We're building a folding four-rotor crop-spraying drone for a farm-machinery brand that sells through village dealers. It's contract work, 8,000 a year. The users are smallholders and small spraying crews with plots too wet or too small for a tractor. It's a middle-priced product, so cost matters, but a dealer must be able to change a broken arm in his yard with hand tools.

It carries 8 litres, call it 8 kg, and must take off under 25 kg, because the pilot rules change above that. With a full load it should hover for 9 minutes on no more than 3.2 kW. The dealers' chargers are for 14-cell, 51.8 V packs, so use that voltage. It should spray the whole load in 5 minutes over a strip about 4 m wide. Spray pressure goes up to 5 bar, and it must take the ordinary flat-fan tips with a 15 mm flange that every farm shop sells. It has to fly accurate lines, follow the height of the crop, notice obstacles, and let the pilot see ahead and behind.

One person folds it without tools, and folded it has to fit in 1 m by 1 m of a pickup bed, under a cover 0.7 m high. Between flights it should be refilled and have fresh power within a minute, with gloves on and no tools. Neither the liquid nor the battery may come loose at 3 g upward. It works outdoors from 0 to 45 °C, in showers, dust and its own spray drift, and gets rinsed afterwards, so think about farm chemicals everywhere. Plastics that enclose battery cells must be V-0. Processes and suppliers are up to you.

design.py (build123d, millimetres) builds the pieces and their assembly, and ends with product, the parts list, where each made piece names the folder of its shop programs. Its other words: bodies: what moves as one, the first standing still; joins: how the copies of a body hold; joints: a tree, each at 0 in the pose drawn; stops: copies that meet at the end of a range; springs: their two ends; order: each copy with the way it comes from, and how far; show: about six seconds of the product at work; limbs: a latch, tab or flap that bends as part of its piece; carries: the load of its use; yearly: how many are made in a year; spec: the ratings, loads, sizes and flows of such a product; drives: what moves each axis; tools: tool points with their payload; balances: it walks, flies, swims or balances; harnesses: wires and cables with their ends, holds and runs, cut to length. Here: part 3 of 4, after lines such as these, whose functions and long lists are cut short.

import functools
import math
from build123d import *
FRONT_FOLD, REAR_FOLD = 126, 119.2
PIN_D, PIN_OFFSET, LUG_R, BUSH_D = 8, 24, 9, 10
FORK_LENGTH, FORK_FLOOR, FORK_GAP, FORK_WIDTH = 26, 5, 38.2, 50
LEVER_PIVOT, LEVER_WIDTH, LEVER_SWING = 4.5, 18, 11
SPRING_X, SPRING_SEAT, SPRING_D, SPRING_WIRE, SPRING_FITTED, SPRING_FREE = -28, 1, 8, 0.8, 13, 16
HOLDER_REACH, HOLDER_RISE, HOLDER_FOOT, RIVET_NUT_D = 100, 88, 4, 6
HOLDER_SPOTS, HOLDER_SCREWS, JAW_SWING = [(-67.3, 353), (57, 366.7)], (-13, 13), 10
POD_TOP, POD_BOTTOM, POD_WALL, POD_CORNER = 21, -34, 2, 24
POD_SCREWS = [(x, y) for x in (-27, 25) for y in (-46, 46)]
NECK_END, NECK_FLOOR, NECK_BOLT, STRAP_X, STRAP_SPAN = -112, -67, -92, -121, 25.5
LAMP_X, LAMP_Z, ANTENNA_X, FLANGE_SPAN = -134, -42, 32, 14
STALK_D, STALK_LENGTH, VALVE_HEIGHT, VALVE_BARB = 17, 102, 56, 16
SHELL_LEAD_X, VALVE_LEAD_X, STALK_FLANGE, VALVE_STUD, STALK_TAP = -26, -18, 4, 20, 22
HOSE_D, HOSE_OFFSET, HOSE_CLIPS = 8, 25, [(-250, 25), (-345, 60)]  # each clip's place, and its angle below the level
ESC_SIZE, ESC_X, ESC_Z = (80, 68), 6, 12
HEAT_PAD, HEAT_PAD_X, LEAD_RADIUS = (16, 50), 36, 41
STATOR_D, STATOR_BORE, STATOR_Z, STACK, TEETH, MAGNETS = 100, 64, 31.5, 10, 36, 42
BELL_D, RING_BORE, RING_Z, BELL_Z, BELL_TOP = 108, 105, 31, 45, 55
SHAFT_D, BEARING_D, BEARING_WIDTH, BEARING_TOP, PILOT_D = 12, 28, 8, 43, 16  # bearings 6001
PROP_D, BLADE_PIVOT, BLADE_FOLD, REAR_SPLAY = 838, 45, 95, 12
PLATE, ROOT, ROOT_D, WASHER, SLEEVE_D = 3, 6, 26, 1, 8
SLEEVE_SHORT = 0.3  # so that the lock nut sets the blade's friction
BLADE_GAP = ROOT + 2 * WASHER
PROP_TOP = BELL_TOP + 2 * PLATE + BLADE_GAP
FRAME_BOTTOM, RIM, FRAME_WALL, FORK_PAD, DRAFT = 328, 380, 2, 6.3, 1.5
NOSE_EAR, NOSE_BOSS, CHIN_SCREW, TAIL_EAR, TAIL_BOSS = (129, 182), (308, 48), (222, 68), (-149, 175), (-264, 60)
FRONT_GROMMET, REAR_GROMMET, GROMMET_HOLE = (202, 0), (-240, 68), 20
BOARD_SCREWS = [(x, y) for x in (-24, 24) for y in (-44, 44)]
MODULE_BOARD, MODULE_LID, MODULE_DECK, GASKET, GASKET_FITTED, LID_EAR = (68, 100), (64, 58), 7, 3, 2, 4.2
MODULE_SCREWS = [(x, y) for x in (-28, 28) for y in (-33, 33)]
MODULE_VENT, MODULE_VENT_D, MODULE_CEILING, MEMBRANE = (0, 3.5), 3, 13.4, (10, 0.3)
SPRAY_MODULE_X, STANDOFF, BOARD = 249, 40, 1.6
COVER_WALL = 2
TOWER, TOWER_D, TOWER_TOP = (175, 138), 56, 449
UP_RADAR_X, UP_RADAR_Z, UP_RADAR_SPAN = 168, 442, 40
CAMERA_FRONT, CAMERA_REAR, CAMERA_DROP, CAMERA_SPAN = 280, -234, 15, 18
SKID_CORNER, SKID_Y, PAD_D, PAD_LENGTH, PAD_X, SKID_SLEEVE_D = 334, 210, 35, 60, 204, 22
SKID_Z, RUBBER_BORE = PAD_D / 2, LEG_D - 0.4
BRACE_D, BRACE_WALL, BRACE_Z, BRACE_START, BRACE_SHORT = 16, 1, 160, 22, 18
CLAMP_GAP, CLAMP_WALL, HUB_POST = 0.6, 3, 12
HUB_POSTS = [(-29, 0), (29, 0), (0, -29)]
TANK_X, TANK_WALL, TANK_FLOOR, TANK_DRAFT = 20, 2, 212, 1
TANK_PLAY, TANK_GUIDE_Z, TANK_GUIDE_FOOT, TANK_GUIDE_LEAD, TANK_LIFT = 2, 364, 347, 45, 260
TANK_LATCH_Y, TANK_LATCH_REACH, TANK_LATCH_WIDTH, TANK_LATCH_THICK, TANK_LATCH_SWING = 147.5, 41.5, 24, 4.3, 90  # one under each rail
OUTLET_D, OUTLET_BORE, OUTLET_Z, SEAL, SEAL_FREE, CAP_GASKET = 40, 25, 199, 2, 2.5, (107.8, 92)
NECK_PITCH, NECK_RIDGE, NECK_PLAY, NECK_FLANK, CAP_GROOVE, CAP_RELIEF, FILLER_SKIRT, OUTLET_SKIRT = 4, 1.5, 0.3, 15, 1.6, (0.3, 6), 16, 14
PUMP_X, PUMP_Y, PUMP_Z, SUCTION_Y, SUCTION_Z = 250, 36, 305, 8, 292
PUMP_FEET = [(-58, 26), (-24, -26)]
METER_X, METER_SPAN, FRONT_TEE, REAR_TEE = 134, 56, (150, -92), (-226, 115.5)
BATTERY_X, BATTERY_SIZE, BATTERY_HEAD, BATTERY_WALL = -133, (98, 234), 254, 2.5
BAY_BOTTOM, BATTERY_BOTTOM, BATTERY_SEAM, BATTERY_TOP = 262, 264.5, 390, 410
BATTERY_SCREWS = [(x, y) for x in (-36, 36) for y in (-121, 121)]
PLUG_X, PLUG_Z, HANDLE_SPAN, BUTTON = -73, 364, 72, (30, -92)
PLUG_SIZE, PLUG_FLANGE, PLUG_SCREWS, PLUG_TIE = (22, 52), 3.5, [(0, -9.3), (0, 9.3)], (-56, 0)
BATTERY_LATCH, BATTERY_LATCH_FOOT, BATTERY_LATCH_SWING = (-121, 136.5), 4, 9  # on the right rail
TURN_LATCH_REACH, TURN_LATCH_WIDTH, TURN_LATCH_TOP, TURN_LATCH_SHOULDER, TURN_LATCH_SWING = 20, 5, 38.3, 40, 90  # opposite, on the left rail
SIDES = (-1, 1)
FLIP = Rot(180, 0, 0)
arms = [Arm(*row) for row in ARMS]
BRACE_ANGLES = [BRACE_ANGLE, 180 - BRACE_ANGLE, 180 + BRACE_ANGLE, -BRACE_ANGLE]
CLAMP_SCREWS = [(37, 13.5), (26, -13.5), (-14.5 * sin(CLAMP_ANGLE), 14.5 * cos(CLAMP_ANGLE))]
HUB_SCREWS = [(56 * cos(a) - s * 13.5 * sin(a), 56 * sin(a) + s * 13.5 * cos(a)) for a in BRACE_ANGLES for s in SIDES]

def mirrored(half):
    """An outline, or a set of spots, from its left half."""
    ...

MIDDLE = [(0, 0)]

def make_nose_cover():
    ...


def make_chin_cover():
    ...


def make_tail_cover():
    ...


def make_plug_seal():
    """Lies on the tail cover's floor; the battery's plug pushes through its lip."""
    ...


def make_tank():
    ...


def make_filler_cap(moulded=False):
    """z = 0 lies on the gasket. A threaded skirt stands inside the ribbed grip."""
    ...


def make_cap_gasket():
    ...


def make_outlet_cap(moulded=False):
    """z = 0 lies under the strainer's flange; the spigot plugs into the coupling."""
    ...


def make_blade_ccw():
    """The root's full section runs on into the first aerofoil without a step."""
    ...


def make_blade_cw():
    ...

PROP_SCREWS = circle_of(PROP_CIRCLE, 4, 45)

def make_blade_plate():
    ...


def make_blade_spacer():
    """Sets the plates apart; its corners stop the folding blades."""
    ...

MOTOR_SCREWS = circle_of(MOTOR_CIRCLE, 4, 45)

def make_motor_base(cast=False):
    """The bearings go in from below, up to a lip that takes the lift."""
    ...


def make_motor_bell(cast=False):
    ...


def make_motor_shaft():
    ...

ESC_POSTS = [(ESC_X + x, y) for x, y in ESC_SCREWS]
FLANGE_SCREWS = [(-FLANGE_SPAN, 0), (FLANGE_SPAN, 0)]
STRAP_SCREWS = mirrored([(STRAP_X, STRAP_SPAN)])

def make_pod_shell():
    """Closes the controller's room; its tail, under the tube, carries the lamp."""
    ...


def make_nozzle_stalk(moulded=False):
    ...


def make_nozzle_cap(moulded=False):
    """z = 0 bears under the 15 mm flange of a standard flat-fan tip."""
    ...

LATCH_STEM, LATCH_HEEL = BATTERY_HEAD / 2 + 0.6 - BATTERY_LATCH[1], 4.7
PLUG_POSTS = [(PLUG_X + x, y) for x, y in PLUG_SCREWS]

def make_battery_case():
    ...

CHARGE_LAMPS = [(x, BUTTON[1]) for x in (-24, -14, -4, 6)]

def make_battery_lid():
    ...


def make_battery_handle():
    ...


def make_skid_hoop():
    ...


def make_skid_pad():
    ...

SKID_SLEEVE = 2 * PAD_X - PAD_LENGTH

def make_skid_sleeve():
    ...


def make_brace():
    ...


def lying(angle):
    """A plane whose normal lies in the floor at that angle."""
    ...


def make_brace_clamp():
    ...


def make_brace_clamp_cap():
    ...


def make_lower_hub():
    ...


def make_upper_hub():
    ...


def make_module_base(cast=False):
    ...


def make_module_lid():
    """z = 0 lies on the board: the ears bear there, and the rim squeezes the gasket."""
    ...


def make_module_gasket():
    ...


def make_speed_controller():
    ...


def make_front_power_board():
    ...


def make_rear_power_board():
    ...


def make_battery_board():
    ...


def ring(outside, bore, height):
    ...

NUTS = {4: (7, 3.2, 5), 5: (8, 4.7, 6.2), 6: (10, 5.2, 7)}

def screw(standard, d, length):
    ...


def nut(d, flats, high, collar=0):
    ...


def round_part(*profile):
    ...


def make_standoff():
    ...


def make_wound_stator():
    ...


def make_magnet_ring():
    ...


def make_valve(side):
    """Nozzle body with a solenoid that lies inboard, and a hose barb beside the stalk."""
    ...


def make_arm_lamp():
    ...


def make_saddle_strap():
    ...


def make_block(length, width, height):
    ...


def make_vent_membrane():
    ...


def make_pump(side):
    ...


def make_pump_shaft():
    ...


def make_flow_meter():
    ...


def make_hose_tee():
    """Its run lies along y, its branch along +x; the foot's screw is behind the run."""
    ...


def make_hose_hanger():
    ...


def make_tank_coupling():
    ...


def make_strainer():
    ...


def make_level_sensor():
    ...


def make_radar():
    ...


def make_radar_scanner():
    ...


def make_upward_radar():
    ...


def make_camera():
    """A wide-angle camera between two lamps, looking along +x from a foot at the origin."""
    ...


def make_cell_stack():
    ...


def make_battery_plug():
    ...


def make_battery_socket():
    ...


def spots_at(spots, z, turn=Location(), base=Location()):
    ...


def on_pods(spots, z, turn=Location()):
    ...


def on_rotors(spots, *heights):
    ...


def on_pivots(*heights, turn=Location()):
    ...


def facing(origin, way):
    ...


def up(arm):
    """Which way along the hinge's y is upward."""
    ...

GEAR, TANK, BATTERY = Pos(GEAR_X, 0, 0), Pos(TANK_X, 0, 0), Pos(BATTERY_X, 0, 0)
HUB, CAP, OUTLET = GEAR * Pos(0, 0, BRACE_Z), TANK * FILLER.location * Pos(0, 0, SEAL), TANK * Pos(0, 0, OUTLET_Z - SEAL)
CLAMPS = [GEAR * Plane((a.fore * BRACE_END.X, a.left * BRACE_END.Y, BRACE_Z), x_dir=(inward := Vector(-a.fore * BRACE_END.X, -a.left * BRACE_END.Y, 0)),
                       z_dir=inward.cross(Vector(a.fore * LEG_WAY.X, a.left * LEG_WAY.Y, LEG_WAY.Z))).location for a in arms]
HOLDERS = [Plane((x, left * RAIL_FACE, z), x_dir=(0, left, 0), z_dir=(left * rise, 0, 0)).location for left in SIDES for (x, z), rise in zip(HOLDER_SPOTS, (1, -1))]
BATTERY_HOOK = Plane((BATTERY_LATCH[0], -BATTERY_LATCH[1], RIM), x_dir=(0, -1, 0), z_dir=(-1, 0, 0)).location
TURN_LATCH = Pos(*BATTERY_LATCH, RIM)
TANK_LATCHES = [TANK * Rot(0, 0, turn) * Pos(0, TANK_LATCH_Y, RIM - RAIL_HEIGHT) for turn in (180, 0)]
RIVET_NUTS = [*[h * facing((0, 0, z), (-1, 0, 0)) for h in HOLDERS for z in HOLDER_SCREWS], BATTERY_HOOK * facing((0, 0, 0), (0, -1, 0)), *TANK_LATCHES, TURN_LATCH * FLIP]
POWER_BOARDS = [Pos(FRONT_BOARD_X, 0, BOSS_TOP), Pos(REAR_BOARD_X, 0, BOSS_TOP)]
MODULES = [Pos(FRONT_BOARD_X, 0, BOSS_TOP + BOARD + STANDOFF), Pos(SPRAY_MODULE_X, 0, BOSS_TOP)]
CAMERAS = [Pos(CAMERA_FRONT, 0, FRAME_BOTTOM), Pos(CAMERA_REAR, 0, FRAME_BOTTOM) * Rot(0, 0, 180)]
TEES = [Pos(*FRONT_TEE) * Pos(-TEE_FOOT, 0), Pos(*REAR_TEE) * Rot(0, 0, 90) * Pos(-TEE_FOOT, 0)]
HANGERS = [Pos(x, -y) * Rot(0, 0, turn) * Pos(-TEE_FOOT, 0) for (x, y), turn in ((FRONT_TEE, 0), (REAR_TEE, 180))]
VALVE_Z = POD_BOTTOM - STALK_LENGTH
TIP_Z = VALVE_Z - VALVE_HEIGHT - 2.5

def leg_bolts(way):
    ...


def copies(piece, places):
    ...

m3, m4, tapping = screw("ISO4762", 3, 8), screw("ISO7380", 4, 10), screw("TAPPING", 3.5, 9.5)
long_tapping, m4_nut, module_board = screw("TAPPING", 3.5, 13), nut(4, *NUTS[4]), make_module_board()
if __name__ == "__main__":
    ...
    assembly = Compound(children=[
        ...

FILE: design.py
        *copies(make_block(*HEAT_PAD, 1), on_pods([(HEAT_PAD_X, 0)], ESC_Z)),  # Thermal pad
        *copies(make_speed_controller(), on_pods([(ESC_X, 0)], ESC_Z, FLIP)),  # Speed controller
        *copies(m3, on_pods(ESC_POSTS, ESC_Z - BOARD, FLIP)),  # Controller screw
        *copies(make_pod_shell(), on_pods(MIDDLE, 0)),  # Pod shell
        *copies(m4, on_pods(POD_SCREWS, -2.5, FLIP)),  # Shell screw
        *copies(make_saddle_strap(), on_pods([(STRAP_X, 0)], 0)),  # Saddle strap
        *copies(tapping, on_pods(STRAP_SCREWS, 1)),  # Strap screw
        *copies(round_part((1.2, -1.5), (5.5, -1.5), (5.5, 0), (4, 0), (4, 2), (4.7, 2), (3.5, 3.5), (1.2, 3.5)), on_pods([(SHELL_LEAD_X, 0)], POD_BOTTOM)),  # Lead grommet
        *copies(make_arm_lamp(), on_pods([(LAMP_X, 0)], LAMP_Z)),  # Arm lamp
        *copies(tapping, on_pods([(LAMP_X + x, y) for x, y in FLANGE_SCREWS], LAMP_Z - 2.5, FLIP)),  # Lamp screw
        *copies(make_nozzle_stalk(), on_pods(MIDDLE, POD_BOTTOM)),  # Nozzle stalk
        *copies(long_tapping, on_pods(FLANGE_SCREWS, POD_BOTTOM - STALK_FLANGE, FLIP)),  # Stalk screw
        *copies(make_valve(1), on_pods(MIDDLE, VALVE_Z)[::2]),  # Left-hand valve
        *copies(make_valve(-1), on_pods(MIDDLE, VALVE_Z)[1::2]),  # Right-hand valve
        *copies(round_part((2, 2.5), (7.5, 2.5), (7.5, 0), (6.1, 0), (6.1, -6), (3.5, -10), (0.35, -10), (0.35, -8.5), (2, -7)), on_pods(MIDDLE, TIP_Z)),  # Fan tip
        *copies(make_nozzle_cap(), on_pods(MIDDLE, TIP_Z)),  # Nozzle cap
        *copies(round_part((0, 8), (3, 8), (3, 0), (5.5, 0), (5.5, -10), (4.5, -12), (4.2, -96), (3, -98), (0, -98)), on_pods([(ANTENNA_X, 0)], POD_BOTTOM)[:2]),  # Radio antenna
        *copies(nut(6, 10, 3.2), on_pods([(ANTENNA_X, 0)], POD_BOTTOM + POD_WALL)[:2]),  # Radio antenna nut

        *copies(make_motor_base(), on_pods(MIDDLE, 0)),  # Motor base
        *copies(m4, on_pods(MOTOR_SCREWS, POD_TOP - 2.5, FLIP)),  # Motor screw
        *copies(make_wound_stator(), on_pods(MIDDLE, 0)),  # Motor stator
        *copies(ring(BEARING_D, 17.7, BEARING_WIDTH), on_rotors(MIDDLE, BEARING_TOP - BEARING_WIDTH, POD_TOP)),  # Bearing outer ring
        *copies(ring(17.1, SHAFT_D, BEARING_WIDTH), on_rotors(MIDDLE, BEARING_TOP - BEARING_WIDTH, POD_TOP)),  # Bearing inner ring
        *copies(ring(BEARING_D - 0.1, 25, BEARING_TOP - POD_TOP - 2 * BEARING_WIDTH), on_rotors(MIDDLE, POD_TOP + BEARING_WIDTH)),  # Outer spacer
        *copies(ring(16, SHAFT_D + 0.1, BEARING_TOP - POD_TOP - 2 * BEARING_WIDTH), on_rotors(MIDDLE, POD_TOP + BEARING_WIDTH)),  # Inner spacer
        *copies(make_motor_bell(), on_rotors(MIDDLE, 0)),  # Motor bell
        *copies(make_magnet_ring(), on_rotors(MIDDLE, 0)),  # Magnet ring
        *copies(make_motor_shaft(), on_rotors(MIDDLE, 0)),  # Motor shaft
        *copies(ring(15, 5.3, 1.2), on_rotors(MIDDLE, POD_TOP - 1.2)),  # Shaft washer
        *copies(screw("ISO4762", 5, 12), [place * FLIP for place in on_rotors(MIDDLE, POD_TOP - 1.2)]),  # Shaft screw
        *copies(make_blade_plate(), on_rotors(MIDDLE, BELL_TOP, PROP_TOP - PLATE)),  # Hub plate
        *copies(make_blade_spacer(), on_rotors(MIDDLE, BELL_TOP + PLATE)),  # Hub spacer
        *copies(screw("ISO7380", 4, 22), on_rotors(PROP_SCREWS, PROP_TOP)),  # Hub screw
        *copies(ring(SLEEVE_D, 5.2, BLADE_GAP - SLEEVE_SHORT), on_pivots(-BLADE_GAP / 2)),  # Pivot sleeve
        *copies(ring(22, SLEEVE_D + 0.2, WASHER), on_pivots(-BLADE_GAP / 2, ROOT / 2)),  # Friction washer
        *copies(screw("ISO7380", 5, 22), on_pivots(BLADE_GAP / 2 + PLATE)),  # Pivot bolt
        *copies(nut(5, *NUTS[5]), on_pivots(-BLADE_GAP / 2 - PLATE, turn=FLIP)),  # Pivot nut
        *copies(make_blade_ccw(), [pivot for a in arms if a.spin > 0 for pivot in a.pivots]),  # Propeller blade CCW
        *copies(make_blade_cw(), [pivot for a in arms if a.spin < 0 for pivot in a.pivots]),  # Propeller blade CW

        *copies(make_skid_hoop(), [GEAR * Rot(0, 0, 180), GEAR]),  # Skid hoop
        *copies(make_skid_sleeve(), [GEAR * facing((-SKID_SLEEVE / 2, side * SKID_Y, SKID_Z), (1, 0, 0)) for side in SIDES]),  # Skid sleeve
        *copies(make_skid_pad(), [GEAR * Pos(end * PAD_X, side * SKID_Y, SKID_Z) for side in SIDES for end in SIDES]),  # Skid pad
        *copies(screw("ISO7380", 4, 30), leg_bolts(1)),  # Leg bolt
        *copies(m4_nut, leg_bolts(-1)),  # Leg nut
        *copies(make_brace(), [HUB * lying(angle).offset(BRACE_START).location for angle in BRACE_ANGLES]),  # Brace
        *copies(make_brace_clamp(), CLAMPS),  # Brace clamp
        *copies(make_brace_clamp_cap(), CLAMPS),  # Brace clamp cap
        *copies(long_tapping, [p for place in CLAMPS for p in spots_at(CLAMP_SCREWS, 3, base=place)]),  # Clamp screw
        HUB * make_lower_hub(),  # Lower cross clamp-1

        HUB * make_upper_hub(),  # Upper cross clamp-1
        *copies(long_tapping, spots_at(HUB_SCREWS, 3, base=HUB)),  # Cross clamp screw
        HUB * Pos(0, 0, -HUB_POST) * make_radar(),  # Radar-1
        HUB * Pos(0, 0, -HUB_POST) * make_radar_scanner(),  # Radar antenna-1
        *copies(screw("ISO7380", 4, 35), spots_at(HUB_POSTS, HUB_POST + 3, base=HUB)),  # Radar screw

        TANK * make_tank(),  # Tank-1
        CAP * make_filler_cap(),  # Filler cap-1
        CAP * Pos(0, 0, -SEAL_FREE) * make_cap_gasket(),  # Cap gasket-1
        CAP * round_part((1, -7), (6, -7), (6, 8), (9, 8), (9, 12), (7, 14), (1, 14)),  # Vent valve-1
        CAP * FLIP * nut(12, 17, 5),  # Vent nut-1
        OUTLET * make_outlet_cap(),  # Outlet cap-1
        OUTLET * make_strainer(),  # Strainer-1
        HUB * Pos(0, 0, HUB_POST) * make_tank_coupling(),  # Tank coupling-1
        TANK * Pos(0, 0, BRACE_Z + HUB_POST + 17.4) * Torus(6.75, 1),  # Coupling seal-1
        HUB * Pos(*HUB_POSTS[2], HUB_POST) * make_level_sensor(),  # Level sensor-1
        Pos(METER_X, 0, 0) * make_flow_meter(),  # Flow meter-1
        *copies(m4, spots_at(mirrored([(METER_X, METER_SPAN)]), FRAME_BOTTOM - 3, FLIP)),  # Meter screw
        Pos(PUMP_X, -PUMP_Y, 0) * make_pump(-1),  # Right pump-1
        Pos(PUMP_X, PUMP_Y, 0) * make_pump(1),  # Left pump-1
        *copies(make_pump_shaft(), [Pos(PUMP_X, side * PUMP_Y, 0) for side in SIDES]),  # Pump shaft
        *copies(m4, spots_at(mirrored([(PUMP_X + x, PUMP_Y + y) for x, y in PUMP_FEET]), FRAME_BOTTOM - 3, FLIP)),  # Pump screw
        *copies(make_hose_tee(), TEES),  # Hose tee
        *copies(make_hose_hanger(), HANGERS),  # Hose hanger
        *copies(m4, spots_at(mirrored([FRONT_TEE, REAR_TEE]), FRAME_BOTTOM - 3, FLIP)),  # Tee screw

        POWER_BOARDS[0] * make_front_power_board(),  # Front power board-1
        POWER_BOARDS[1] * make_rear_power_board(),  # Rear power board-1
        BATTERY * Pos(PLUG_X, 0, 0) * make_battery_socket(),  # Battery socket-1
        *copies(m3, spots_at(BOARD_SCREWS, BOARD, base=POWER_BOARDS[1])),  # Board screw
        *copies(make_standoff(), spots_at(BOARD_SCREWS, BOARD, base=POWER_BOARDS[0])),  # Standoff
        *copies(make_module_base(), MODULES),  # Module base
        *copies(m3, [p for place in MODULES for p in spots_at(BOARD_SCREWS, 1.6, base=place)]),  # Module screw
        MODULES[0] * Pos(0, 0, MODULE_DECK) * module_board,  # Flight board-1
        MODULES[1] * Pos(0, 0, MODULE_DECK) * module_board,  # Spray board-1
        *copies(make_module_gasket(), [place * Pos(0, 0, MODULE_DECK + BOARD) for place in MODULES]),  # Module gasket
        *copies(make_module_lid(), [place * Pos(0, 0, MODULE_DECK + BOARD) for place in MODULES]),  # Module lid
        *copies(make_vent_membrane(), [place * Pos(*MODULE_VENT, MODULE_DECK + BOARD + MODULE_CEILING) for place in MODULES]),  # Vent membrane
        *copies(screw("ISO4762", 3, 12), [p for place in MODULES for p in spots_at(MODULE_SCREWS, MODULE_DECK + BOARD + LID_EAR, base=place)]),  # Module lid screw
        *copies(round_part((8, -1.5), (12.5, -1.5), (12.5, 0), (10, 0), (10, 2), (10.9, 2), (10.9, 2.5), (9.5, 4), (8, 4)), spots_at([FRONT_GROMMET, REAR_GROMMET], FRAME_BOTTOM)),  # Grommet
        *copies(make_camera(), CAMERAS),  # Camera
        *copies(m4, [p for place in CAMERAS for p in spots_at(mirrored([(0, CAMERA_SPAN)]), -3, FLIP, place)]),  # Camera screw

        Location() * make_nose_cover(),  # Nose cover-1
        Location() * make_chin_cover(),  # Chin cover-1
        Location() * make_tail_cover(),  # Tail cover-1
        BATTERY * Pos(PLUG_X, 0, RIM + COVER_WALL) * make_plug_seal(),  # Plug seal-1
        *copies(m4, spots_at(mirrored([NOSE_EAR, TAIL_EAR]), RIM + 2.5)),  # Cover screw
        *copies(tapping, spots_at(mirrored([NOSE_BOSS, TAIL_BOSS]), RIM - 2.5, FLIP)),  # Cover boss screw
        *copies(m4, spots_at(mirrored([CHIN_SCREW]), FRAME_BOTTOM - 2.5, FLIP)),  # Chin screw
        *copies(round_part((0, -10), (6, -10), (6, 0), (19.5, 0), (18.5, 28), (16.5, 30), (0, 30)), spots_at(mirrored([TOWER]), TOWER_TOP)),  # Satellite antenna
        *copies(nut(12, 18, 6), spots_at(mirrored([TOWER]), TOWER_TOP - COVER_WALL, FLIP)),  # Satellite antenna nut
        Pos(UP_RADAR_X, 0, UP_RADAR_Z) * make_upward_radar(),  # Upward radar-1
        *copies(tapping, spots_at(mirrored([(UP_RADAR_X, UP_RADAR_SPAN)]), UP_RADAR_Z + 2.5)),  # Upward radar screw

        BATTERY * make_battery_case(),  # Battery case-1
        BATTERY * make_cell_stack(),  # Cell stack-1
        BATTERY * Pos(0, 0, BATTERY_SEAM) * make_battery_board(),  # Battery board-1
        BATTERY * Pos(PLUG_X, 0, 0) * make_battery_plug(),  # Battery plug-1
        BATTERY * Pos(*BUTTON, BATTERY_SEAM + BOARD) * round_part((0, 0), (6, 0), (6, 18.5), (5, 19.5), (0, 19.5)),  # Battery button-1
        BATTERY * make_battery_lid(),  # Battery lid-1
        *copies(round_part((0, -16), (1.45, -16), (1.45, -3.5), (1.55, -3), (1.55, 0), (2, 0), (1.6, 0.8), (0, 0.8)), spots_at(CHARGE_LAMPS, BATTERY_TOP, base=BATTERY)),  # Light pipe
        *copies(tapping, spots_at(BATTERY_SCREWS, BATTERY_SEAM + BATTERY_WALL, base=BATTERY)),  # Battery lid screw
        *copies(long_tapping, spots_at(PLUG_POSTS, BATTERY_SEAM - PLUG_FLANGE, FLIP, BATTERY) + spots_at([PLUG_TIE], BATTERY_SEAM - BATTERY_WALL, FLIP, BATTERY)),  # Battery plug screw
        BATTERY * Pos(0, 0, BATTERY_TOP) * make_battery_handle(),  # Battery handle-1
        *copies(tapping, spots_at(mirrored([(0, HANDLE_SPAN)]), BATTERY_TOP - BATTERY_WALL, FLIP, BATTERY)),  # Handle screw
    ])


# ---- The product

BLACK, GREY, WHITE, PAINT, ANODISED, STEEL = "#1d1d1f plastic", "#aab0b6 plastic", "#f1efe4 plastic", "#1b1b1c paint", "black anodised", "stainless steel"
NYLON, ALLOY, TUBING = "PA6-GF30", "aluminium A380", "aluminium 6061-T6"
ABOVE, BELOW = (0, 0, 1), (0, 0, -1)


def at(place, x=0, y=0, z=0):
    return [round(v, 3) for v in (place * Pos(x, y, z)).position]


def way(place, x=0, y=0, z=0):
    return [round(v, 6) for v in ((place * Pos(x, y, z)).position - place.position).normalized()]


def each(name, count, lot=0):
    """The names of count copies; lot picks the next so many, as for the next arm."""
    return [f"{name}-{lot * count + k + 1}" for k in range(count)]


def thread(male, d, pitch, z0, z1, place=Location()):
    return {"male": male, "d": d, "pitch": pitch, "from": at(place, z=z0), "to": at(place, z=z1)}


def made(name, material, finish):
    return {name: {"folder": name.lower().replace(" ", "_"), "material": material, "finish": finish}}


def unit(what, material, finish, grams, *threads):
    return {"bought": what, "material": material, "finish": finish, "grams": grams, **({"threads": threads} if threads else {})}


def standard(what, *names):
    return {name: {"bought": what, "material": "stainless steel 304", "finish": STEEL} for name in names}


MOTOR = "frameless brushless outrunner motor 10010, 84 KV, 51.8 V, 2500 W peak, sensorless"
VALVE = unit("nozzle body with solenoid valve 12 V 3 W, normally closed", "PP", BLACK, 62, thread(True, 10, 1.5, 0, VALVE_STUD), thread(True, 18, 1, 11 - VALVE_HEIGHT, 2.7 - VALVE_HEIGHT))
PUMP = "diaphragm pump with brushless motor and driver for 14 cells, 51.8 V (60 V at most) 30 W, 1.5 l/min, 5 bar, FKM"
RADAR = "radar 24 GHz with brushless scan motor and encoder, 12 V 12 W, CAN, IP67"
pieces = {
    **made("Front frame", ALLOY, PAINT), **made("Rear frame", ALLOY, PAINT), **made("Left rail", TUBING, ANODISED), **made("Right rail", TUBING, ANODISED),
    **made("Front gusset", TUBING, ANODISED), **made("Rear gusset", TUBING, ANODISED),
    **made("Arm holder", "PA6", BLACK), **made("Battery bay", NYLON, BLACK), **made("Battery latch", "acetal (POM)", BLACK), **made("Battery turn latch", NYLON, BLACK),
    **made("Fork", ALLOY, PAINT), **made("Knuckle", ALLOY, PAINT), **made("Latch lever", ALLOY, PAINT), **made("Latch spring", "stainless steel 304", STEEL),
    **made("Motor seat", ALLOY, PAINT), **made("Pod shell", NYLON, BLACK), **made("Nozzle stalk", NYLON, BLACK),
    **made("Nozzle cap", "PP", "#e2561b plastic"),
    **made("Motor base", ALLOY, PAINT), **made("Motor bell", ALLOY, "#2c2d30 paint"), **made("Motor shaft", "stainless steel 420", STEEL),
    **made("Hub plate", TUBING, ANODISED), **made("Hub spacer", NYLON, BLACK),
    **made("Propeller blade CCW", NYLON, "#7c8187 plastic"), **made("Propeller blade CW", NYLON, "#7c8187 plastic"),
    **made("Skid hoop", TUBING, PAINT), **made("Skid sleeve", "rubber EPDM", "black rubber"), **made("Skid pad", "rubber EPDM", "#45464a plastic"), **made("Brace", TUBING, ANODISED),
    **made("Brace clamp", NYLON, BLACK), **made("Brace clamp cap", NYLON, BLACK), **made("Lower cross clamp", NYLON, BLACK), **made("Upper cross clamp", NYLON, BLACK),
    **made("Tank", "HDPE", WHITE), **made("Tank latch", NYLON, BLACK), **made("Filler cap", "PP", "#34363a plastic"),
    **made("Cap gasket", "rubber FKM", "black rubber"), **made("Outlet cap", "PP", BLACK),
    **made("Module base", ALLOY, "grey paint"), **made("Module lid", ALLOY, "grey paint"), **made("Module gasket", "foam", "black rubber"),
    **made("Nose cover", "ASA", GREY), **made("Chin cover", "ASA", GREY), **made("Tail cover", "ASA", GREY), **made("Plug seal", "rubber EPDM", "black rubber"),
    **made("Battery case", "PC-ABS V0", BLACK), **made("Battery lid", "PC-ABS V0", "#33363a plastic"), **made("Battery handle", "PC-ABS V0", BLACK),
    **made("Speed controller", "FR4", "green plastic"), **made("Front power board", "FR4", "green plastic"), **made("Rear power board", "FR4", "green plastic"),
    **made("Flight board", "FR4", "green plastic"), **made("Spray board", "FR4", "green plastic"), **made("Battery board", "FR4", "green plastic"),

    **standard("ISO7380 M4x10 with thread lock patch", "Motor screw", "Gusset screw"),
    **standard("ISO7380 M4x10 with nylon patch", "Bay screw", "Shell screw", "Meter screw", "Pump screw", "Tee screw", "Camera screw", "Cover screw", "Chin screw"),
    **standard("TAPPING 3.5x9.5", "Strap screw", "Lamp screw", "Cover boss screw", "Upward radar screw", "Battery lid screw", "Handle screw"),
    **standard("TAPPING 3.5x13", "Stalk screw", "Clamp screw", "Cross clamp screw", "Battery plug screw"),
    **standard("ISO7380 M4x12 with nylon patch", "Holder screw", "Battery latch screw"),
    **standard("ISO4762 M3x8 with thread lock patch", "Controller screw", "Board screw", "Module screw"), **standard("ISO4762 M3x12 with thread lock patch", "Module lid screw"),
    **standard("ISO4762 M5x8 with thread lock patch", "Catch screw"), **standard("ISO4762 M5x12 with thread lock patch", "Fork screw", "Shaft screw"),
    **standard("ISO7380 M4x22 with thread lock patch", "Hub screw"),
    **standard("ISO7380 M4x30", "Leg bolt"), **standard("ISO7380 M4x35 with nylon patch", "Radar screw"), **standard("ISO7380 M4x45", "Knuckle bolt", "Seat bolt"),
    **standard("ISO7380 M5x22", "Pivot bolt"), **standard("ISO7380 M5x50 with thread lock patch", "Rail bolt"), **standard(f"ISO2338 4x{LEVER_WIDTH}", "Latch pin"),
    **standard("ISO10511 M4", "Knuckle nut", "Seat nut", "Leg nut"), **standard("ISO7040 M5", "Pivot nut"), **standard("ISO7040 M6", "Hinge nut"),
    **standard("ISO4035 M6", "Radio antenna nut"), **standard("ISO4035 M12", "Satellite antenna nut"),
    **standard("ISO7089 M5", "Tank latch washer", "Turn latch washer"),
    **{f"{name} latch wave washer": {"bought": "DIN137 M5", "material": "stainless spring steel 301", "finish": STEEL} for name in ("Tank", "Turn")},
    "Bearing outer ring": {"bought": "BEARING 6001"}, "Bearing inner ring": {"bought": "BEARING 6001"},  # 2RS, clearance C3; balls and seals left undrawn
    "Lock magnet": {"bought": "MAGNET 4x2"}, "Coupling seal": {"bought": "ORING 11.5x2", "material": "rubber FKM"},
    "Hinge pin": unit("shoulder screw ISO 7379 8 x 50, M6", "stainless steel 304", STEEL, 26, thread(True, 6, 1, -FORK_WIDTH, -FORK_WIDTH - 11)),
    "Tank latch screw": unit("shoulder screw 5 x 6, M4, with thread lock patch", "stainless steel 304", STEEL, 3.4, thread(True, 4, 0.7, 0, -8)),
    "Turn latch screw": unit("shoulder screw 5 x 40, M4, with thread lock patch", "stainless steel 304", STEEL, 8.7, thread(True, 4, 0.7, 0, -8)),
    "Hinge bush": unit("flanged plain bush 8 x 10 x 7.5, flange 15, plastic", "filled pa6 with solid lubricant", "dark grey plastic", 0.45),
    "Lock sensor": unit("potted Hall switch 3.3 V with lead", "PBT-GF30", BLACK, 2),
    **{f"{a.name.capitalize()} tube": unit("roll-wrapped carbon fibre tube 32 x 1.5, cut and drilled", "carbon fibre", "#222325 plastic", round(0.22 * (a.length - 80))) for a in arms},
    "Hose clip": unit("nylon twin clip 32 and 8 mm", "PA6", BLACK, 3),
    "Saddle strap": unit("stainless saddle clip 32 mm", "stainless steel 304", STEEL, 6),
    "Thermal pad": unit("thermal pad 16 x 50 x 1.25", "silicone", "grey plastic", 2),  # drawn squeezed to 1
    "Arm lamp": unit("sealed LED position lamp 12 V 1 W", "PC", "#8a4a44 plastic", 6),
    "Left-hand valve": VALVE, "Right-hand valve": VALVE,
    "Fan tip": unit("flat spray tip 110-01 with seat gasket", "acetal (POM)", "#e2561b plastic", 2),
    "Radio antenna": unit("bulkhead dipole antenna 2.4 and 5.8 GHz", "ASA", BLACK, 11, thread(True, 6, 1, 0, 8)),
    "Motor stator": unit(MOTOR, "electrical steel M270-35A", "copper", 285), "Magnet ring": unit(MOTOR, "mild steel S235", "#2c2d30 paint", 95),
    "Outer spacer": unit("spacer ring 25 x 27.9 x 6", "aluminium 7075-T6", "aluminium", 2), "Inner spacer": unit("spacer ring 12.1 x 16 x 6", "aluminium 7075-T6", "aluminium", 1.5),
    "Shaft washer": unit("large washer ISO 7093 M5, 5.3 x 15 x 1.2", "stainless steel 304", STEEL, 1.5),
    "Rivet nut": unit("flush knurled rivet nut M4 for a 6 mm hole", "stainless steel 304", STEEL, 1.1, thread(False, 4, 0.7, 0, 8)),
    "Rail sleeve": unit("spacer sleeve 5.2 x 7 x 38", "aluminium 7075-T6", "aluminium", 1.8),
    "Pivot sleeve": unit("spacer sleeve 5.2 x 8 x 7.7", "stainless steel 304", STEEL, 1.8),
    "Friction washer": unit("ptfe washer 8.2 x 22 x 1", "PTFE", "grey plastic", 0.7),
    "Radar": unit(RADAR, "ASA", BLACK, 210, *[thread(False, 4, 0.7, 0, -11, Pos(x, y)) for x, y in HUB_POSTS]), "Radar antenna": unit(RADAR, "FR4", "green plastic", 55),
    "Vent valve": unit("bulkhead tank vent valve M12 x 1.5 with sealing washer", "PP", BLACK, 3, thread(True, 12, 1.5, -7, 8)),
    "Vent nut": unit("bulkhead lock nut M12 x 1.5", "stainless steel 304", STEEL, 5, thread(False, 12, 1.5, 0, 5)),
    "Strainer": unit("top-hat strainer 50 mesh with push-open drip stop and FKM sealing flange", "rubber FKM", "grey plastic", 9),
    "Tank coupling": unit("socket coupling 12 mm with opening pin and hose barb", "PP", BLACK, 22),
    "Level sensor": unit("non-contact liquid level sensor 3.3 V", "PBT-GF30", BLACK, 9),
    "Flow meter": unit("two-channel electromagnetic flow meter 12 V 1 W", "PP", BLACK, 110),
    "Right pump": unit(PUMP, "PP-GF30", BLACK, 175), "Left pump": unit(PUMP, "PP-GF30", BLACK, 175), "Pump shaft": unit(PUMP, "stainless steel 420", STEEL, 55),
    "Hose tee": unit("push-in tee 8 mm with foot", "acetal (POM)", BLACK, 8), "Hose hanger": unit("nylon stand-off clip 8 mm with foot", "PA6", BLACK, 2),
    "Battery socket": unit("blade battery socket 100 A 60 V, 2 + 2 poles, anti-spark", "PBT-GF30 V0", BLACK, 38),
    "Battery plug": unit("blade battery plug 100 A 60 V, 2 + 2 poles", "PBT-GF30 V0", BLACK, 40),
    "Standoff": unit("hexagon standoff M3 x 40, male and female", "aluminium 6061-T6", "aluminium", 3, thread(True, 3, 0.5, 0, -8), thread(False, 3, 0.5, STANDOFF, STANDOFF - 9)),
    "Vent membrane": unit("self-adhesive breather vent membrane 10 mm, IP67", "PET", WHITE, 0.05),
    "Grommet": unit("rubber grommet 16 x 20 x 2", "rubber EPDM", "black rubber", 1.5),
    "Arm grommet": unit("slit rubber tube grommet 29 x 8.6 x 6", "rubber EPDM", "black rubber", 4),
    "Fork grommet": unit("rubber cable bush 18 x 21 x 6", "rubber EPDM", "black rubber", 0.8),
    "Motor grommet": unit("rubber cable bush 9.6 x 14 x 2.5", "rubber EPDM", "black rubber", 0.5),
    "Lead grommet": unit("slit rubber grommet 2.4 x 8 x 2", "rubber EPDM", "black rubber", 0.3),
    "Camera": unit("sealed FPV camera with two LED lamps 12 V 5 W", "PC", BLACK, 45),
    "Satellite antenna": unit("helical RTK GNSS antenna, M12 bulkhead", "ASA", "#8d9399 plastic", 28, thread(True, 12, 1.75, 0, -10)),
    "Upward radar": unit("upward radar 24 GHz, 12 V 4 W, CAN, IP67", "ASA", "#3b3f46 plastic", 55),
    "Cell stack": unit("lithium polymer battery, 14 pouch cells in series, 51.8 V 9.5 Ah, with thermistor", "lithium polymer", "aluminium", 3200),
    "Battery button": unit("sealed push button 12 mm, board mount, V-0", "PBT-GF30 V0", "grey plastic", 3),
    "Light pipe": unit("press-in light pipe 3 x 16, V-0", "PC V0", "clear", 0.2),
}


def put(names, side=None, travel=60):
    return {"put": [names] if isinstance(names, str) else names, **({"from": list(side), "travel": travel} if side else {})}


def group(name, steps, side, travel):
    return [{"group": name, "steps": steps}, put("@" + name, side, travel)]


def screwed_on(name, steps, place):
    made_up, put_on = group(name, steps, way(place, z=1), 44)
    return [made_up, {**put_on, "lead": NECK_PITCH, "at": at(place)}]


def hinge(name, on, moves, place, axis, **more):
    return {"name": name, "type": "hinge", "on": on, "moves": moves, "at": at(place), "axis": way(place, *axis), **more}


bodies = {"frame": [], "radar scanner": ["Radar antenna-1"], "right pump": ["Pump shaft-1"], "left pump": ["Pump shaft-2"],
          "tank": ["Tank-1"], "filler cap": ["Filler cap-1", "Cap gasket-1", "Vent valve-1", "Vent nut-1"], "outlet cap": ["Outlet cap-1", "Strainer-1"],
          "battery": ["Battery case-1", "Cell stack-1", "Battery board-1", "Battery plug-1", "Battery button-1", "Battery lid-1", "Battery handle-1",
                      *each("Light pipe", 4), *each("Battery lid screw", 4), *each("Battery plug screw", 3), *each("Handle screw", 2)]}
limbs = [{"name": "battery latch", "of": "Battery latch-1", "box": [[LATCH_STEM - 5, 6, -8], [LATCH_STEM + 4, 45, 8]],
          "at": at(BATTERY_HOOK, LATCH_STEM + 1.3, 6), "axis": way(BATTERY_HOOK, z=-1), "range": [0, BATTERY_LATCH_SWING]}]
tank_free = {f"{name} tank latch": TANK_LATCH_SWING for name in ("right", "left")}
joints = [hinge("radar scan", "frame", "radar scanner", HUB * Pos(0, 0, -HUB_POST - 12), ABOVE),
          *[hinge(f"{name} pump", "frame", f"{name} pump", Pos(PUMP_X - 40, side * PUMP_Y, PUMP_Z), (1, 0, 0)) for name, side in zip(("right", "left"), SIDES)],
          {"name": "tank lift", "type": "slide", "on": "frame", "moves": "tank", "at": [TANK_X, 0, RIM], "axis": ABOVE, "range": [0, TANK_LIFT], "comes_out": True,
           "holds_by": "hand", "after": tank_free},  # seated, both latches lock it; with them open it is lifted by its handle
          *[{"name": name, "type": "screw", "on": "tank", "moves": name, "at": at(place), "axis": way(place, z=1), "pitch": NECK_PITCH, "range": [0, 1080], "comes_out": True, **more}
            for name, place, more in (("filler cap", CAP, {}), ("outlet cap", OUTLET * FLIP, {"after": {**tank_free, "tank lift": TANK_LIFT}}))],
          {"name": "battery lift", "type": "slide", "on": "frame", "moves": "battery", "at": [BATTERY_X, 0, FRAME_BOTTOM], "axis": ABOVE, "range": [0, 180], "comes_out": True,
           "holds_by": "hand", "after": {"battery latch": BATTERY_LATCH_SWING, "battery turn latch": TURN_LATCH_SWING}}]
drives = [{"joint": "radar scan", "by": ["Radar-1", "Radar antenna-1"], "rated": 0.02, "peak": 0.05, "speed": 5400},
          {"joint": "right pump", "by": ["Right pump-1", "Pump shaft-1"], "rated": 0.08, "peak": 0.2, "speed": 18000},
          {"joint": "left pump", "by": ["Left pump-1", "Pump shaft-2"], "rated": 0.08, "peak": 0.2, "speed": 18000}]
stops = [{"joint": "battery lift", "at": 0, "between": ["Battery case-1", "Battery bay-1"]}, {"joint": "tank lift", "at": 0, "between": ["Tank-1", "Left rail-1"]}]
joins = [["Cap gasket-1", "Filler cap-1", "press"], ["Strainer-1", "Outlet cap-1", "press"],
         *[[c, "Left rail-1" if place.position.Y > 0 else "Right rail-1", "crimp"] for c, place in zip(each("Rivet nut", len(RIVET_NUTS)), RIVET_NUTS)],
         *[[f"{name}-{k}", f"Module lid-{k}", "glue"] for name in ("Module gasket", "Vent membrane") for k in (1, 2)],
         ["Plug seal-1", "Tail cover-1", "glue"],
         ["Cell stack-1", "Battery case-1", "glue"], ["Battery socket-1", "Rear power board-1", "solder"],
         *[[name, "Battery board-1", "solder"] for name in ("Cell stack-1", "Battery plug-1", "Battery button-1")], *[[pipe, "Battery lid-1", "press"] for pipe in each("Light pipe", 4)]]
springs, stowed = [], {}
for latch, copy, rail_copy, place in zip(tank_free, each("Tank latch", 2), ("Right rail-1", "Left rail-1"), TANK_LATCHES):
    bodies[latch] = [copy]
    joints.append(hinge(latch, "frame", latch, place, ABOVE, range=[0, TANK_LATCH_SWING], holds_by=[copy, rail_copy]))  # its wave washer presses it to the rail
    stops += [{"joint": latch, "at": end, "between": [copy, rail_copy]} for end in (0, TANK_LATCH_SWING)]
bodies["battery turn latch"] = ["Battery turn latch-1"]
joints.append(hinge("battery turn latch", "frame", "battery turn latch", TURN_LATCH, ABOVE, range=[0, TURN_LATCH_SWING],
                    holds_by=["Battery turn latch-1", "Left rail-1"]))  # its wave washer keeps it open, too
stops += [{"joint": "battery turn latch", "at": end, "between": ["Battery turn latch-1", "Rear gusset-1"]} for end in (0, TURN_LATCH_SWING)]

order = [put("Front frame-1"), put(["Left rail-1", "Right rail-1"], ABOVE), put(each("Rail sleeve", 8), ABOVE),
         *[put(each("Rivet nut", 4, k), (0, side, 0), 20) for k, side in enumerate(SIDES)], put(["Rivet nut-9", "Rivet nut-12"], ABOVE, 20), put(["Rivet nut-10", "Rivet nut-11"], BELOW, 20),
         put(each("Front gusset", 2), ABOVE), put(each("Rail bolt", 4) + each("Gusset screw", 8), ABOVE),
         put("Rear frame-1", BELOW), put(each("Rear gusset", 2), ABOVE), put(each("Rail bolt", 4, 1) + each("Gusset screw", 8, 1), ABOVE),
         put(each("Grommet", 2), BELOW, 10), put("Battery bay-1", BELOW, 120), put(each("Bay screw", 4), BELOW, 15),
         put("Battery latch-1", ABOVE), put("Battery latch screw-1", ABOVE),
         put("Flow meter-1", BELOW), put(each("Meter screw", 2), BELOW, 12), put(each("Camera", 2), BELOW), put(each("Camera screw", 4), BELOW),
         put(["Right pump-1", "Pump shaft-1"], BELOW), put(["Left pump-1", "Pump shaft-2"], BELOW), put(each("Pump screw", 4), BELOW),
         put(each("Hose tee", 2) + each("Hose hanger", 2), BELOW), put(each("Tee screw", 4), BELOW)]
for k, side in enumerate(SIDES):
    hoop, rubbers = f"Skid hoop-{k + 1}", [f"Skid sleeve-{k + 1}", *each("Skid pad", 2, k)]
    joins += [[rubber, hoop, "press"] for rubber in rubbers]
    order += [put(each("Arm holder", 2, k), (0, side, 0)), put(each("Holder screw", 4, k), (0, side, 0)),
              *group(f"skid {k + 1}", [put(hoop), *[{"put": [rubber], "along": hoop} for rubber in rubbers]], BELOW, 80),
              *[put(f"{name}-{n + 1}", (out * a.fore, 0, 0), travel) for n, a in enumerate(arms) if a.left == side for name, out, travel in (("Leg bolt", 1, 35), ("Leg nut", -1, 10))]]
order += group("cross", [put("Lower cross clamp-1"), put(each("Brace", 4), ABOVE), put("Upper cross clamp-1", ABOVE), put(each("Cross clamp screw", 8), ABOVE)], BELOW, 200)
for k, place in enumerate(CLAMPS):
    order += [put(f"Brace clamp-{k + 1}", way(place, z=-1), 30), put(f"Brace clamp cap-{k + 1}", way(place, z=1), 30), put(each("Clamp screw", 3, k), way(place, z=1), 20)]
order += [put(["Radar-1", "Radar antenna-1"], BELOW), put(["Tank coupling-1", "Level sensor-1"], ABOVE), put(each("Radar screw", 3), ABOVE), put("Coupling seal-1", ABOVE, 20),
          *group("rear power", [put("Rear power board-1"), put("Battery socket-1", ABOVE)], ABOVE, 80), put(each("Board screw", 4), ABOVE),
          put("Front power board-1", ABOVE), put(each("Standoff", 4), ABOVE)]
propellers, valves = [], [f"{'Left' if a.hose_side > 0 else 'Right'}-hand valve-{k // 2 + 1}" for k, a in enumerate(arms)]

for k, a in enumerate(arms):
    def one(name):
        return f"{name}-{k + 1}"

    arm, rotor, latch, fold = f"{a.name} arm", f"{a.name} rotor", f"{a.name} latch", f"{a.name} fold"
    tube, valve = f"{a.name.capitalize()} tube-1", valves[k]
    stow = (a.left > 0) * 2 + (a.fore < 0)
    holder, jaw = f"Arm holder-{stow + 1}", f"{a.name} holder"
    antenna = [one("Radio antenna"), one("Radio antenna nut")] if a.fore > 0 else []
    outer, inner, plates, bushes, grommets = (each(name, 2, k) for name in ("Bearing outer ring", "Bearing inner ring", "Hub plate", "Hinge bush", "Arm grommet"))
    blades, washers = each("Propeller blade " + ("CCW" if a.spin > 0 else "CW"), 2, k // 2), each("Friction washer", 4, k)
    outward, inward, pin_up, pin_down = way(a.hinge, z=1), way(a.hinge, z=-1), way(a.hinge, y=up(a)), way(a.hinge, y=-up(a))

    bodies[arm] = [*map(one, ("Knuckle", "Lock magnet", "Latch pin", "Latch spring", "Knuckle bolt", "Knuckle nut", "Motor seat", "Seat bolt", "Seat nut", "Thermal pad",
                              "Lead grommet", "Speed controller", "Pod shell", "Saddle strap", "Arm lamp", "Nozzle stalk", "Fan tip", "Nozzle cap",
                              "Motor grommet", "Motor base", "Motor stator", "Outer spacer")),
                   *[c for name in ("Arm grommet", "Hose clip", "Strap screw", "Lamp screw", "Stalk screw") for c in each(name, 2, k)],
                   *[c for name in ("Controller screw", "Shell screw", "Motor screw") for c in each(name, 4, k)], tube, valve, *antenna, *outer, *bushes]
    bodies[latch] = [one("Latch lever")]
    bodies[rotor] = [*map(one, ("Motor bell", "Magnet ring", "Motor shaft", "Shaft washer", "Shaft screw", "Inner spacer", "Hub spacer")), *inner, *plates, *washers,
                     *each("Hub screw", 4, k), *[c for name in ("Pivot sleeve", "Pivot bolt", "Pivot nut") for c in each(name, 2, k)]]
    # Stowed, both blades lie along the arm, the rear ones splayed clear of the front hinge; the rear arms fold first.
    square = (math.degrees(math.atan2(a.along.Y, a.along.X)) + 90 - a.phase) * a.spin % 360 - REAR_SPLAY * (a.fore < 0)
    stowed[a.name] = {rotor: round(square), f"{a.name} blade 1": 90, f"{a.name} blade 2": -90}
    joints += [hinge(fold, "frame", arm, a.hinge * Pos(PIN_OFFSET, 0, 0), (0, 1, 0), range=[0, a.fold], after={latch: LEVER_SWING, jaw: JAW_SWING, **stowed[a.name]},
                     holds_by=[one("Latch lever"), one("Catch screw")]),
               hinge(latch, arm, latch, a.latch * Pos(0, 0, LEVER_PIVOT), (0, -1, 0), range=[0, LEVER_SWING]),
               hinge(rotor, arm, rotor, a.rotor * Pos(0, 0, STATOR_Z), (0, 0, a.spin))]
    for n, (blade, pivot) in enumerate(zip(blades, a.pivots)):
        name = f"{a.name} blade {n + 1}"
        bodies[name] = [blade]
        joints.append(hinge(name, rotor, name, pivot, ABOVE, range=[-BLADE_FOLD, BLADE_FOLD], holds_by=[washers[2 * n], blade]))
        stops += [{"joint": name, "at": end * BLADE_FOLD, "between": [blade, one("Hub spacer")]} for end in SIDES]
    stops += [{"joint": fold, "at": 0, "between": [one("Knuckle"), one("Fork")]},
              {"joint": fold, "at": a.fold, "between": [tube, holder]},
              {"joint": latch, "at": 0, "between": [one("Latch lever"), one("Fork")]}, {"joint": latch, "at": LEVER_SWING, "between": [one("Latch lever"), one("Knuckle")]}]
    limbs.append({"name": jaw, "of": holder, "box": [[HOLDER_REACH - 20, HOLDER_RISE + 10, -9], [HOLDER_REACH + 25, HOLDER_RISE + 27, 9]], "range": [0, JAW_SWING],
                  "at": at(HOLDERS[stow], HOLDER_REACH - 16, HOLDER_RISE + 10), "axis": way(HOLDERS[stow], z=1)})
    springs.append({"copy": one("Latch spring"), "from": [arm, at(a.latch, SPRING_X, 0, -SPRING_SEAT)], "to": [latch, at(a.latch, SPRING_X, 0, SPRING_FITTED - SPRING_SEAT)]})
    drives.append({"joint": rotor, "by": [one("Motor stator"), one("Magnet ring")], "rated": 2.8, "peak": 6, "speed": 3200 * 6})
    joins += [[tube, one("Knuckle"), "glue"], [tube, one("Motor seat"), "glue"], [one("Lock magnet"), one("Knuckle"), "glue"], [one("Lock sensor"), one("Fork"), "glue"],
              [one("Latch pin"), one("Knuckle"), "press"], [one("Thermal pad"), one("Motor seat"), "glue"], [one("Motor stator"), one("Motor base"), "glue"],
              [one("Magnet ring"), one("Motor bell"), "glue"], [one("Motor shaft"), one("Motor bell"), "press"], *[[c, tube, "press"] for c in grommets],
              *[[c, one("Knuckle"), "press"] for c in bushes], *[[c, one("Motor base"), "press"] for c in outer], *[[c, one("Motor shaft"), "press"] for c in inner],
              [one("Fork grommet"), one("Fork"), "press"], [one("Motor grommet"), one("Motor seat"), "press"], *[[c, tube, "clamp"] for c in each("Hose clip", 2, k)]]

    bell = [put(one("Motor bell")), put(one("Magnet ring"), BELOW), put(one("Motor shaft"), ABOVE)]
    motor = [put(one("Motor base")), put([outer[0], inner[0]], BELOW), put([one("Outer spacer"), one("Inner spacer")], BELOW), put([outer[1], inner[1]], BELOW),
             put(one("Motor stator"), ABOVE), *group(f"{a.name} bell", bell, ABOVE, 60), put(one("Shaft washer"), BELOW), put(one("Shaft screw"), BELOW)]
    knuckle = [put(one("Knuckle")), put(bushes[0], pin_up, 20), put(bushes[1], pin_down, 20), put(one("Lock magnet"), inward, 20)]
    boom = [put(one("Motor seat")), put(one("Motor grommet"), BELOW),
            *group(f"{a.name} motor", motor, ABOVE, 60), put(each("Motor screw", 4, k), BELOW), put(one("Thermal pad"), BELOW),
            put(one("Speed controller"), BELOW), put(each("Controller screw", 4, k), BELOW),
            *group(f"{a.name} tube", [put(tube), put(grommets[0], inward, 20), put(grommets[1], outward, 20)], inward, 60), put(one("Seat bolt"), ABOVE), put(one("Seat nut"), BELOW),
            *[put(clip, inward, 300) for clip in each("Hose clip", 2, k)], *group(f"{a.name} knuckle", knuckle, inward, 80),
            put(one("Knuckle bolt"), pin_up), put(one("Knuckle nut"), pin_down)]
    shell = [put(one("Pod shell")), put([one("Nozzle stalk"), one("Arm lamp"), one("Lead grommet")], BELOW), put(each("Stalk screw", 2, k) + each("Lamp screw", 2, k), BELOW, 15),
             put(valve, BELOW), put(one("Fan tip"), BELOW), put(one("Nozzle cap"), BELOW), *[put(c, side) for c, side in zip(antenna, (BELOW, ABOVE))]]
    order += [*group(f"{a.name} fork", [put(one("Fork")), put(one("Fork grommet"), inward, 20)], outward, 60),
              put(each("Fork screw", 4, k), outward), put(one("Lock sensor"), outward), put(one("Catch screw"), way(a.latch, z=1), 10),
              *group(f"{a.name} boom", boom, outward, 40), put(one("Hinge pin"), pin_up, 70), put(one("Hinge nut"), pin_down, 15),
              put(one("Latch spring"), way(a.latch, z=1), 20), put(one("Latch lever"), way(a.latch, z=1), 20), put(one("Latch pin"), pin_up, 30),
              *group(f"{a.name} shell", shell, BELOW, 60), put(each("Shell screw", 4, k), BELOW), put(one("Saddle strap"), ABOVE), put(each("Strap screw", 2, k), ABOVE)]
    propeller = [put(plates[0]), put([one("Hub spacer"), *each("Pivot sleeve", 2, k)], ABOVE), put(washers[::2], ABOVE), put(blades, ABOVE), put(washers[1::2], ABOVE),
                 put(plates[1], ABOVE), put(each("Pivot bolt", 2, k), ABOVE), put(each("Pivot nut", 2, k), BELOW)]
    propellers += [*group(f"{a.name} propeller", propeller, ABOVE, 60), put(each("Hub screw", 4, k), ABOVE)]

for side in ("right", "left"):
    next(j for j in joints if j["name"] == f"front {side} fold")["after"].update({**stowed[f"rear {side}"], f"rear {side} fold": REAR_FOLD})
for k in (1, 0):
    order += [put(f"Module base-{k + 1}", ABOVE), put(each("Module screw", 4, k), ABOVE), put(("Flight board-1", "Spray board-1")[k], ABOVE),
              *group(f"module lid {k + 1}", [put(f"Module lid-{k + 1}"), put([f"Module gasket-{k + 1}", f"Vent membrane-{k + 1}"], BELOW)], ABOVE, 60),
              put(each("Module lid screw", 4, k), ABOVE)]
order += [*group("nose", [put("Nose cover-1"), put([*each("Satellite antenna", 2), "Upward radar-1"], ABOVE), put(each("Upward radar screw", 2), ABOVE),
                          put(each("Satellite antenna nut", 2), BELOW, 80)], ABOVE, 80),
          put("Tail cover-1", ABOVE), put("Plug seal-1", ABOVE), put(each("Cover screw", 4), ABOVE), put(each("Cover boss screw", 4), BELOW, 15),
          {"put": ["Chin cover-1"], "path": [[12, 0, 0], [0, 0, -100], [150, 0, 0]]}, put(each("Chin screw", 2), BELOW), *propellers,
          *group("tank", [put("Tank-1"), *screwed_on("outlet cap", [put("Outlet cap-1"), put("Strainer-1", ABOVE)], OUTLET * FLIP),
                          *screwed_on("filler cap", [put("Filler cap-1"), put("Cap gasket-1", way(CAP, z=-1)), put("Vent valve-1", way(CAP, z=1)),
                                                     put("Vent nut-1", way(CAP, z=-1))], CAP)], ABOVE, 300),
          *[put(latch, (0, side, 0), 50) for latch, side in zip(each("Tank latch", 2), SIDES)],
          *[put(each(name, 2), BELOW, 20) for name in ("Tank latch washer", "Tank latch wave washer", "Tank latch screw")],
          *group("battery", [put("Battery case-1"), put("Cell stack-1", ABOVE, 140),
                             *group("management", [put("Battery board-1"), put("Battery plug-1", BELOW), put("Battery button-1", ABOVE)], ABOVE, 60),
                             *group("battery lid", [put("Battery lid-1"), put(each("Light pipe", 4), ABOVE), put("Battery handle-1", ABOVE),
                                                    put(each("Handle screw", 2), BELOW)], ABOVE, 60),
                             put(each("Battery lid screw", 4), ABOVE), put(each("Battery plug screw", 3), BELOW)], ABOVE, 200),
          *[put(name, ABOVE) for name in ("Battery turn latch-1", "Turn latch washer-1", "Turn latch wave washer-1", "Turn latch screw-1")]]

# ---- Wiring and hoses
# VBAT      51.8 V, 62 A in loaded hover: cells, battery board (three 60 A fuses side by side in the plus lead; its button opens the minus lead
#           and stops every drive; a precharge path closes first), blade plug, rear power board.
#           15 A (32 A rated) to each speed controller through its arm cable; 32 A to the front power board through the link in the right rail.
# VBAT_SPRAY  fused at 2 A: spray board, and from it both pumps (0.6 A each).
# +12V_RADAR  spray board, 1 A: the radar, on a converter of its own.
# +12V      front power board, 1 A: flight board and upward radar. +12V_CAM, 1 A: both cameras with their lamps.
#           Each speed controller makes its own 12 V for gate drivers, valve and lamp; the spray board for the flow meter.
# +3V3      made on each board; the flight board's feeds the four lock sensors, the spray board's the level sensor.
# CAN       joins flight board, speed controllers, spray board, battery and both radars. The rotor motors have neither brake nor encoder.
#           In the arms it lies beside the supply wires, and is a twisted pair from plug to plug.

HERE = Location()
ALONG_X, ACROSS = (1, 0, 0), (0, 1, 0)

SIGNAL_COLOURS = ["white", "grey", "yellow", "green", "orange", "blue", "violet", "brown", "pink"]
PAIR_D = 2.2  # over a twisted pair
# Free lengths from end or hold to the next, run by run
CUT_LIST = {
    "Front right arm": [18, 65, 180, 385, 23, 55, 85, 128], "Front left arm": [18, 70, 185, 385, 23, 55, 85, 128],
    "Rear left arm": [18, 70, 205, 405, 23, 55], "Rear right arm": [18, 65, 215, 405, 23, 55],
    "Front right lock": [100, 105], "Front left lock": [80, 110], "Rear left lock": [120, 90], "Rear right lock": [115, 90],
    **{f"{a.name.capitalize()} {name}": lengths for a in arms for name, lengths in (("motor", [28, 82, 61, 80]), ("valve and lamp", [42, 60, 50, 145]))},
    "Power link": [475], "Signal link": [130, 265, 210], "Flight trunk": [110], "Spray feed": [75], "Upward radar": [130],
    **{f"{side} {name}": [length] for side in ("Right", "Left") for name, length in (("satellite antenna", 145), ("pump", 130), ("suction hose", 80))},
    "Flow meter": [145], "Front camera": [145], "Rear camera": [195], "Radar and level": [300, 170, 110, 100, 150],
    "Tank hose": [265], "Front delivery hose": [92], "Rear delivery hose": [338, 188],
    "Front right hose": [270, 100, 330], "Front left hose": [175, 284, 100, 330], "Rear left hose": [200, 100, 330], "Rear right hose": [266, 220, 100, 330],
}


def socket(copy, number, **more):
    return {"board": copy, "ref": f"J{number}", **more}


def port(copy, by, place, spot, out, **more):
    return {"on": copy, "by": by, "at": at(place, *spot), "out": way(place, *out), **more}


def hold(place, spot, along, **how):
    return {**how, "at": at(place, *spot), "along": way(place, *along)}


def pin_to_pin(nets, start, end, amps, gauge=26, skip=0):
    """Silicone wires; the first two carry the supply."""
    def colour(k, net):
        return "black" if net == "GND" else "red" if k == 0 and amps else SIGNAL_COLOURS[k % len(SIGNAL_COLOURS)]
    return [[net, f"{start}.{skip + k + 1}", f"{end}.{k + 1}", f"AWG{gauge} silicone {colour(k, net)}", amps if k < 2 and amps else 0.02] for k, net in enumerate(nets)]


def supply_pair(start, end, gauge, amps):
    return [[net, f"{start}.{k}", f"{end}.{k}", f"AWG{gauge} silicone {colour}", amps] for k, net, colour in ((1, "GND", "black"), (2, "VBAT", "red"))]


def covered(cover, *via):
    return {"via": via, "cover": cover}


def harness(name, after, ends, holds, runs, wires=(), cables=()):
    lengths, laid = iter(CUT_LIST.get(name, ())), []
    for run in runs:
        run, via = run if isinstance(run, dict) else {"via": run}, []
        for stop in run["via"][:-1]:
            via += [stop, next(lengths, 0)] if isinstance(stop, str) else [list(stop)]
        laid.append({**run, "via": [*via, run["via"][-1]]})
    harnesses.append({"name": name, "after": after, "ends": ends, "holds": holds, "runs": laid, "wires": list(wires), "cables": list(cables)})


def coax(start, end):
    return {"kind": "coax 50 ohm", "d": 1.13, "from": start, "to": end}


def twisted_pair(nets, start, end):
    """Two AWG26 silicone wires without a jacket."""
    return {"kind": "2x0.13 silicone twisted pair, 25 mm lay", "d": PAIR_D, "from": start, "to": end,
            "cores": [[net, str(k + 1), str(k + 1), SIGNAL_COLOURS[k], 0.02] for k, net in enumerate(nets)]}


def hose(name, start, end, *via, kind="PU hose 8x5 white", d=HOSE_D, **holds):
    harness(name, "Strap screw-8", {"inlet": start, "outlet": end}, holds, [["inlet", *via, "outlet"]], cables=[{"kind": kind, "d": d, "from": "inlet", "to": "outlet"}])


harnesses = []
FRONT, REAR, FLIGHT, SPRAY = "Front power board-1", "Rear power board-1", "Flight board-1", "Spray board-1"
FLIGHT_TOP, FLIGHT_SHUT, SPRAY_SHUT = MODULES[0] * Pos(0, 0, MODULE_DECK + BOARD), "Module lid screw-1", "Module lid screw-5"
THREADED, LABELLED = {"fitted_in_place": True}, {"keyed": "label sleeve with the socket's number"}
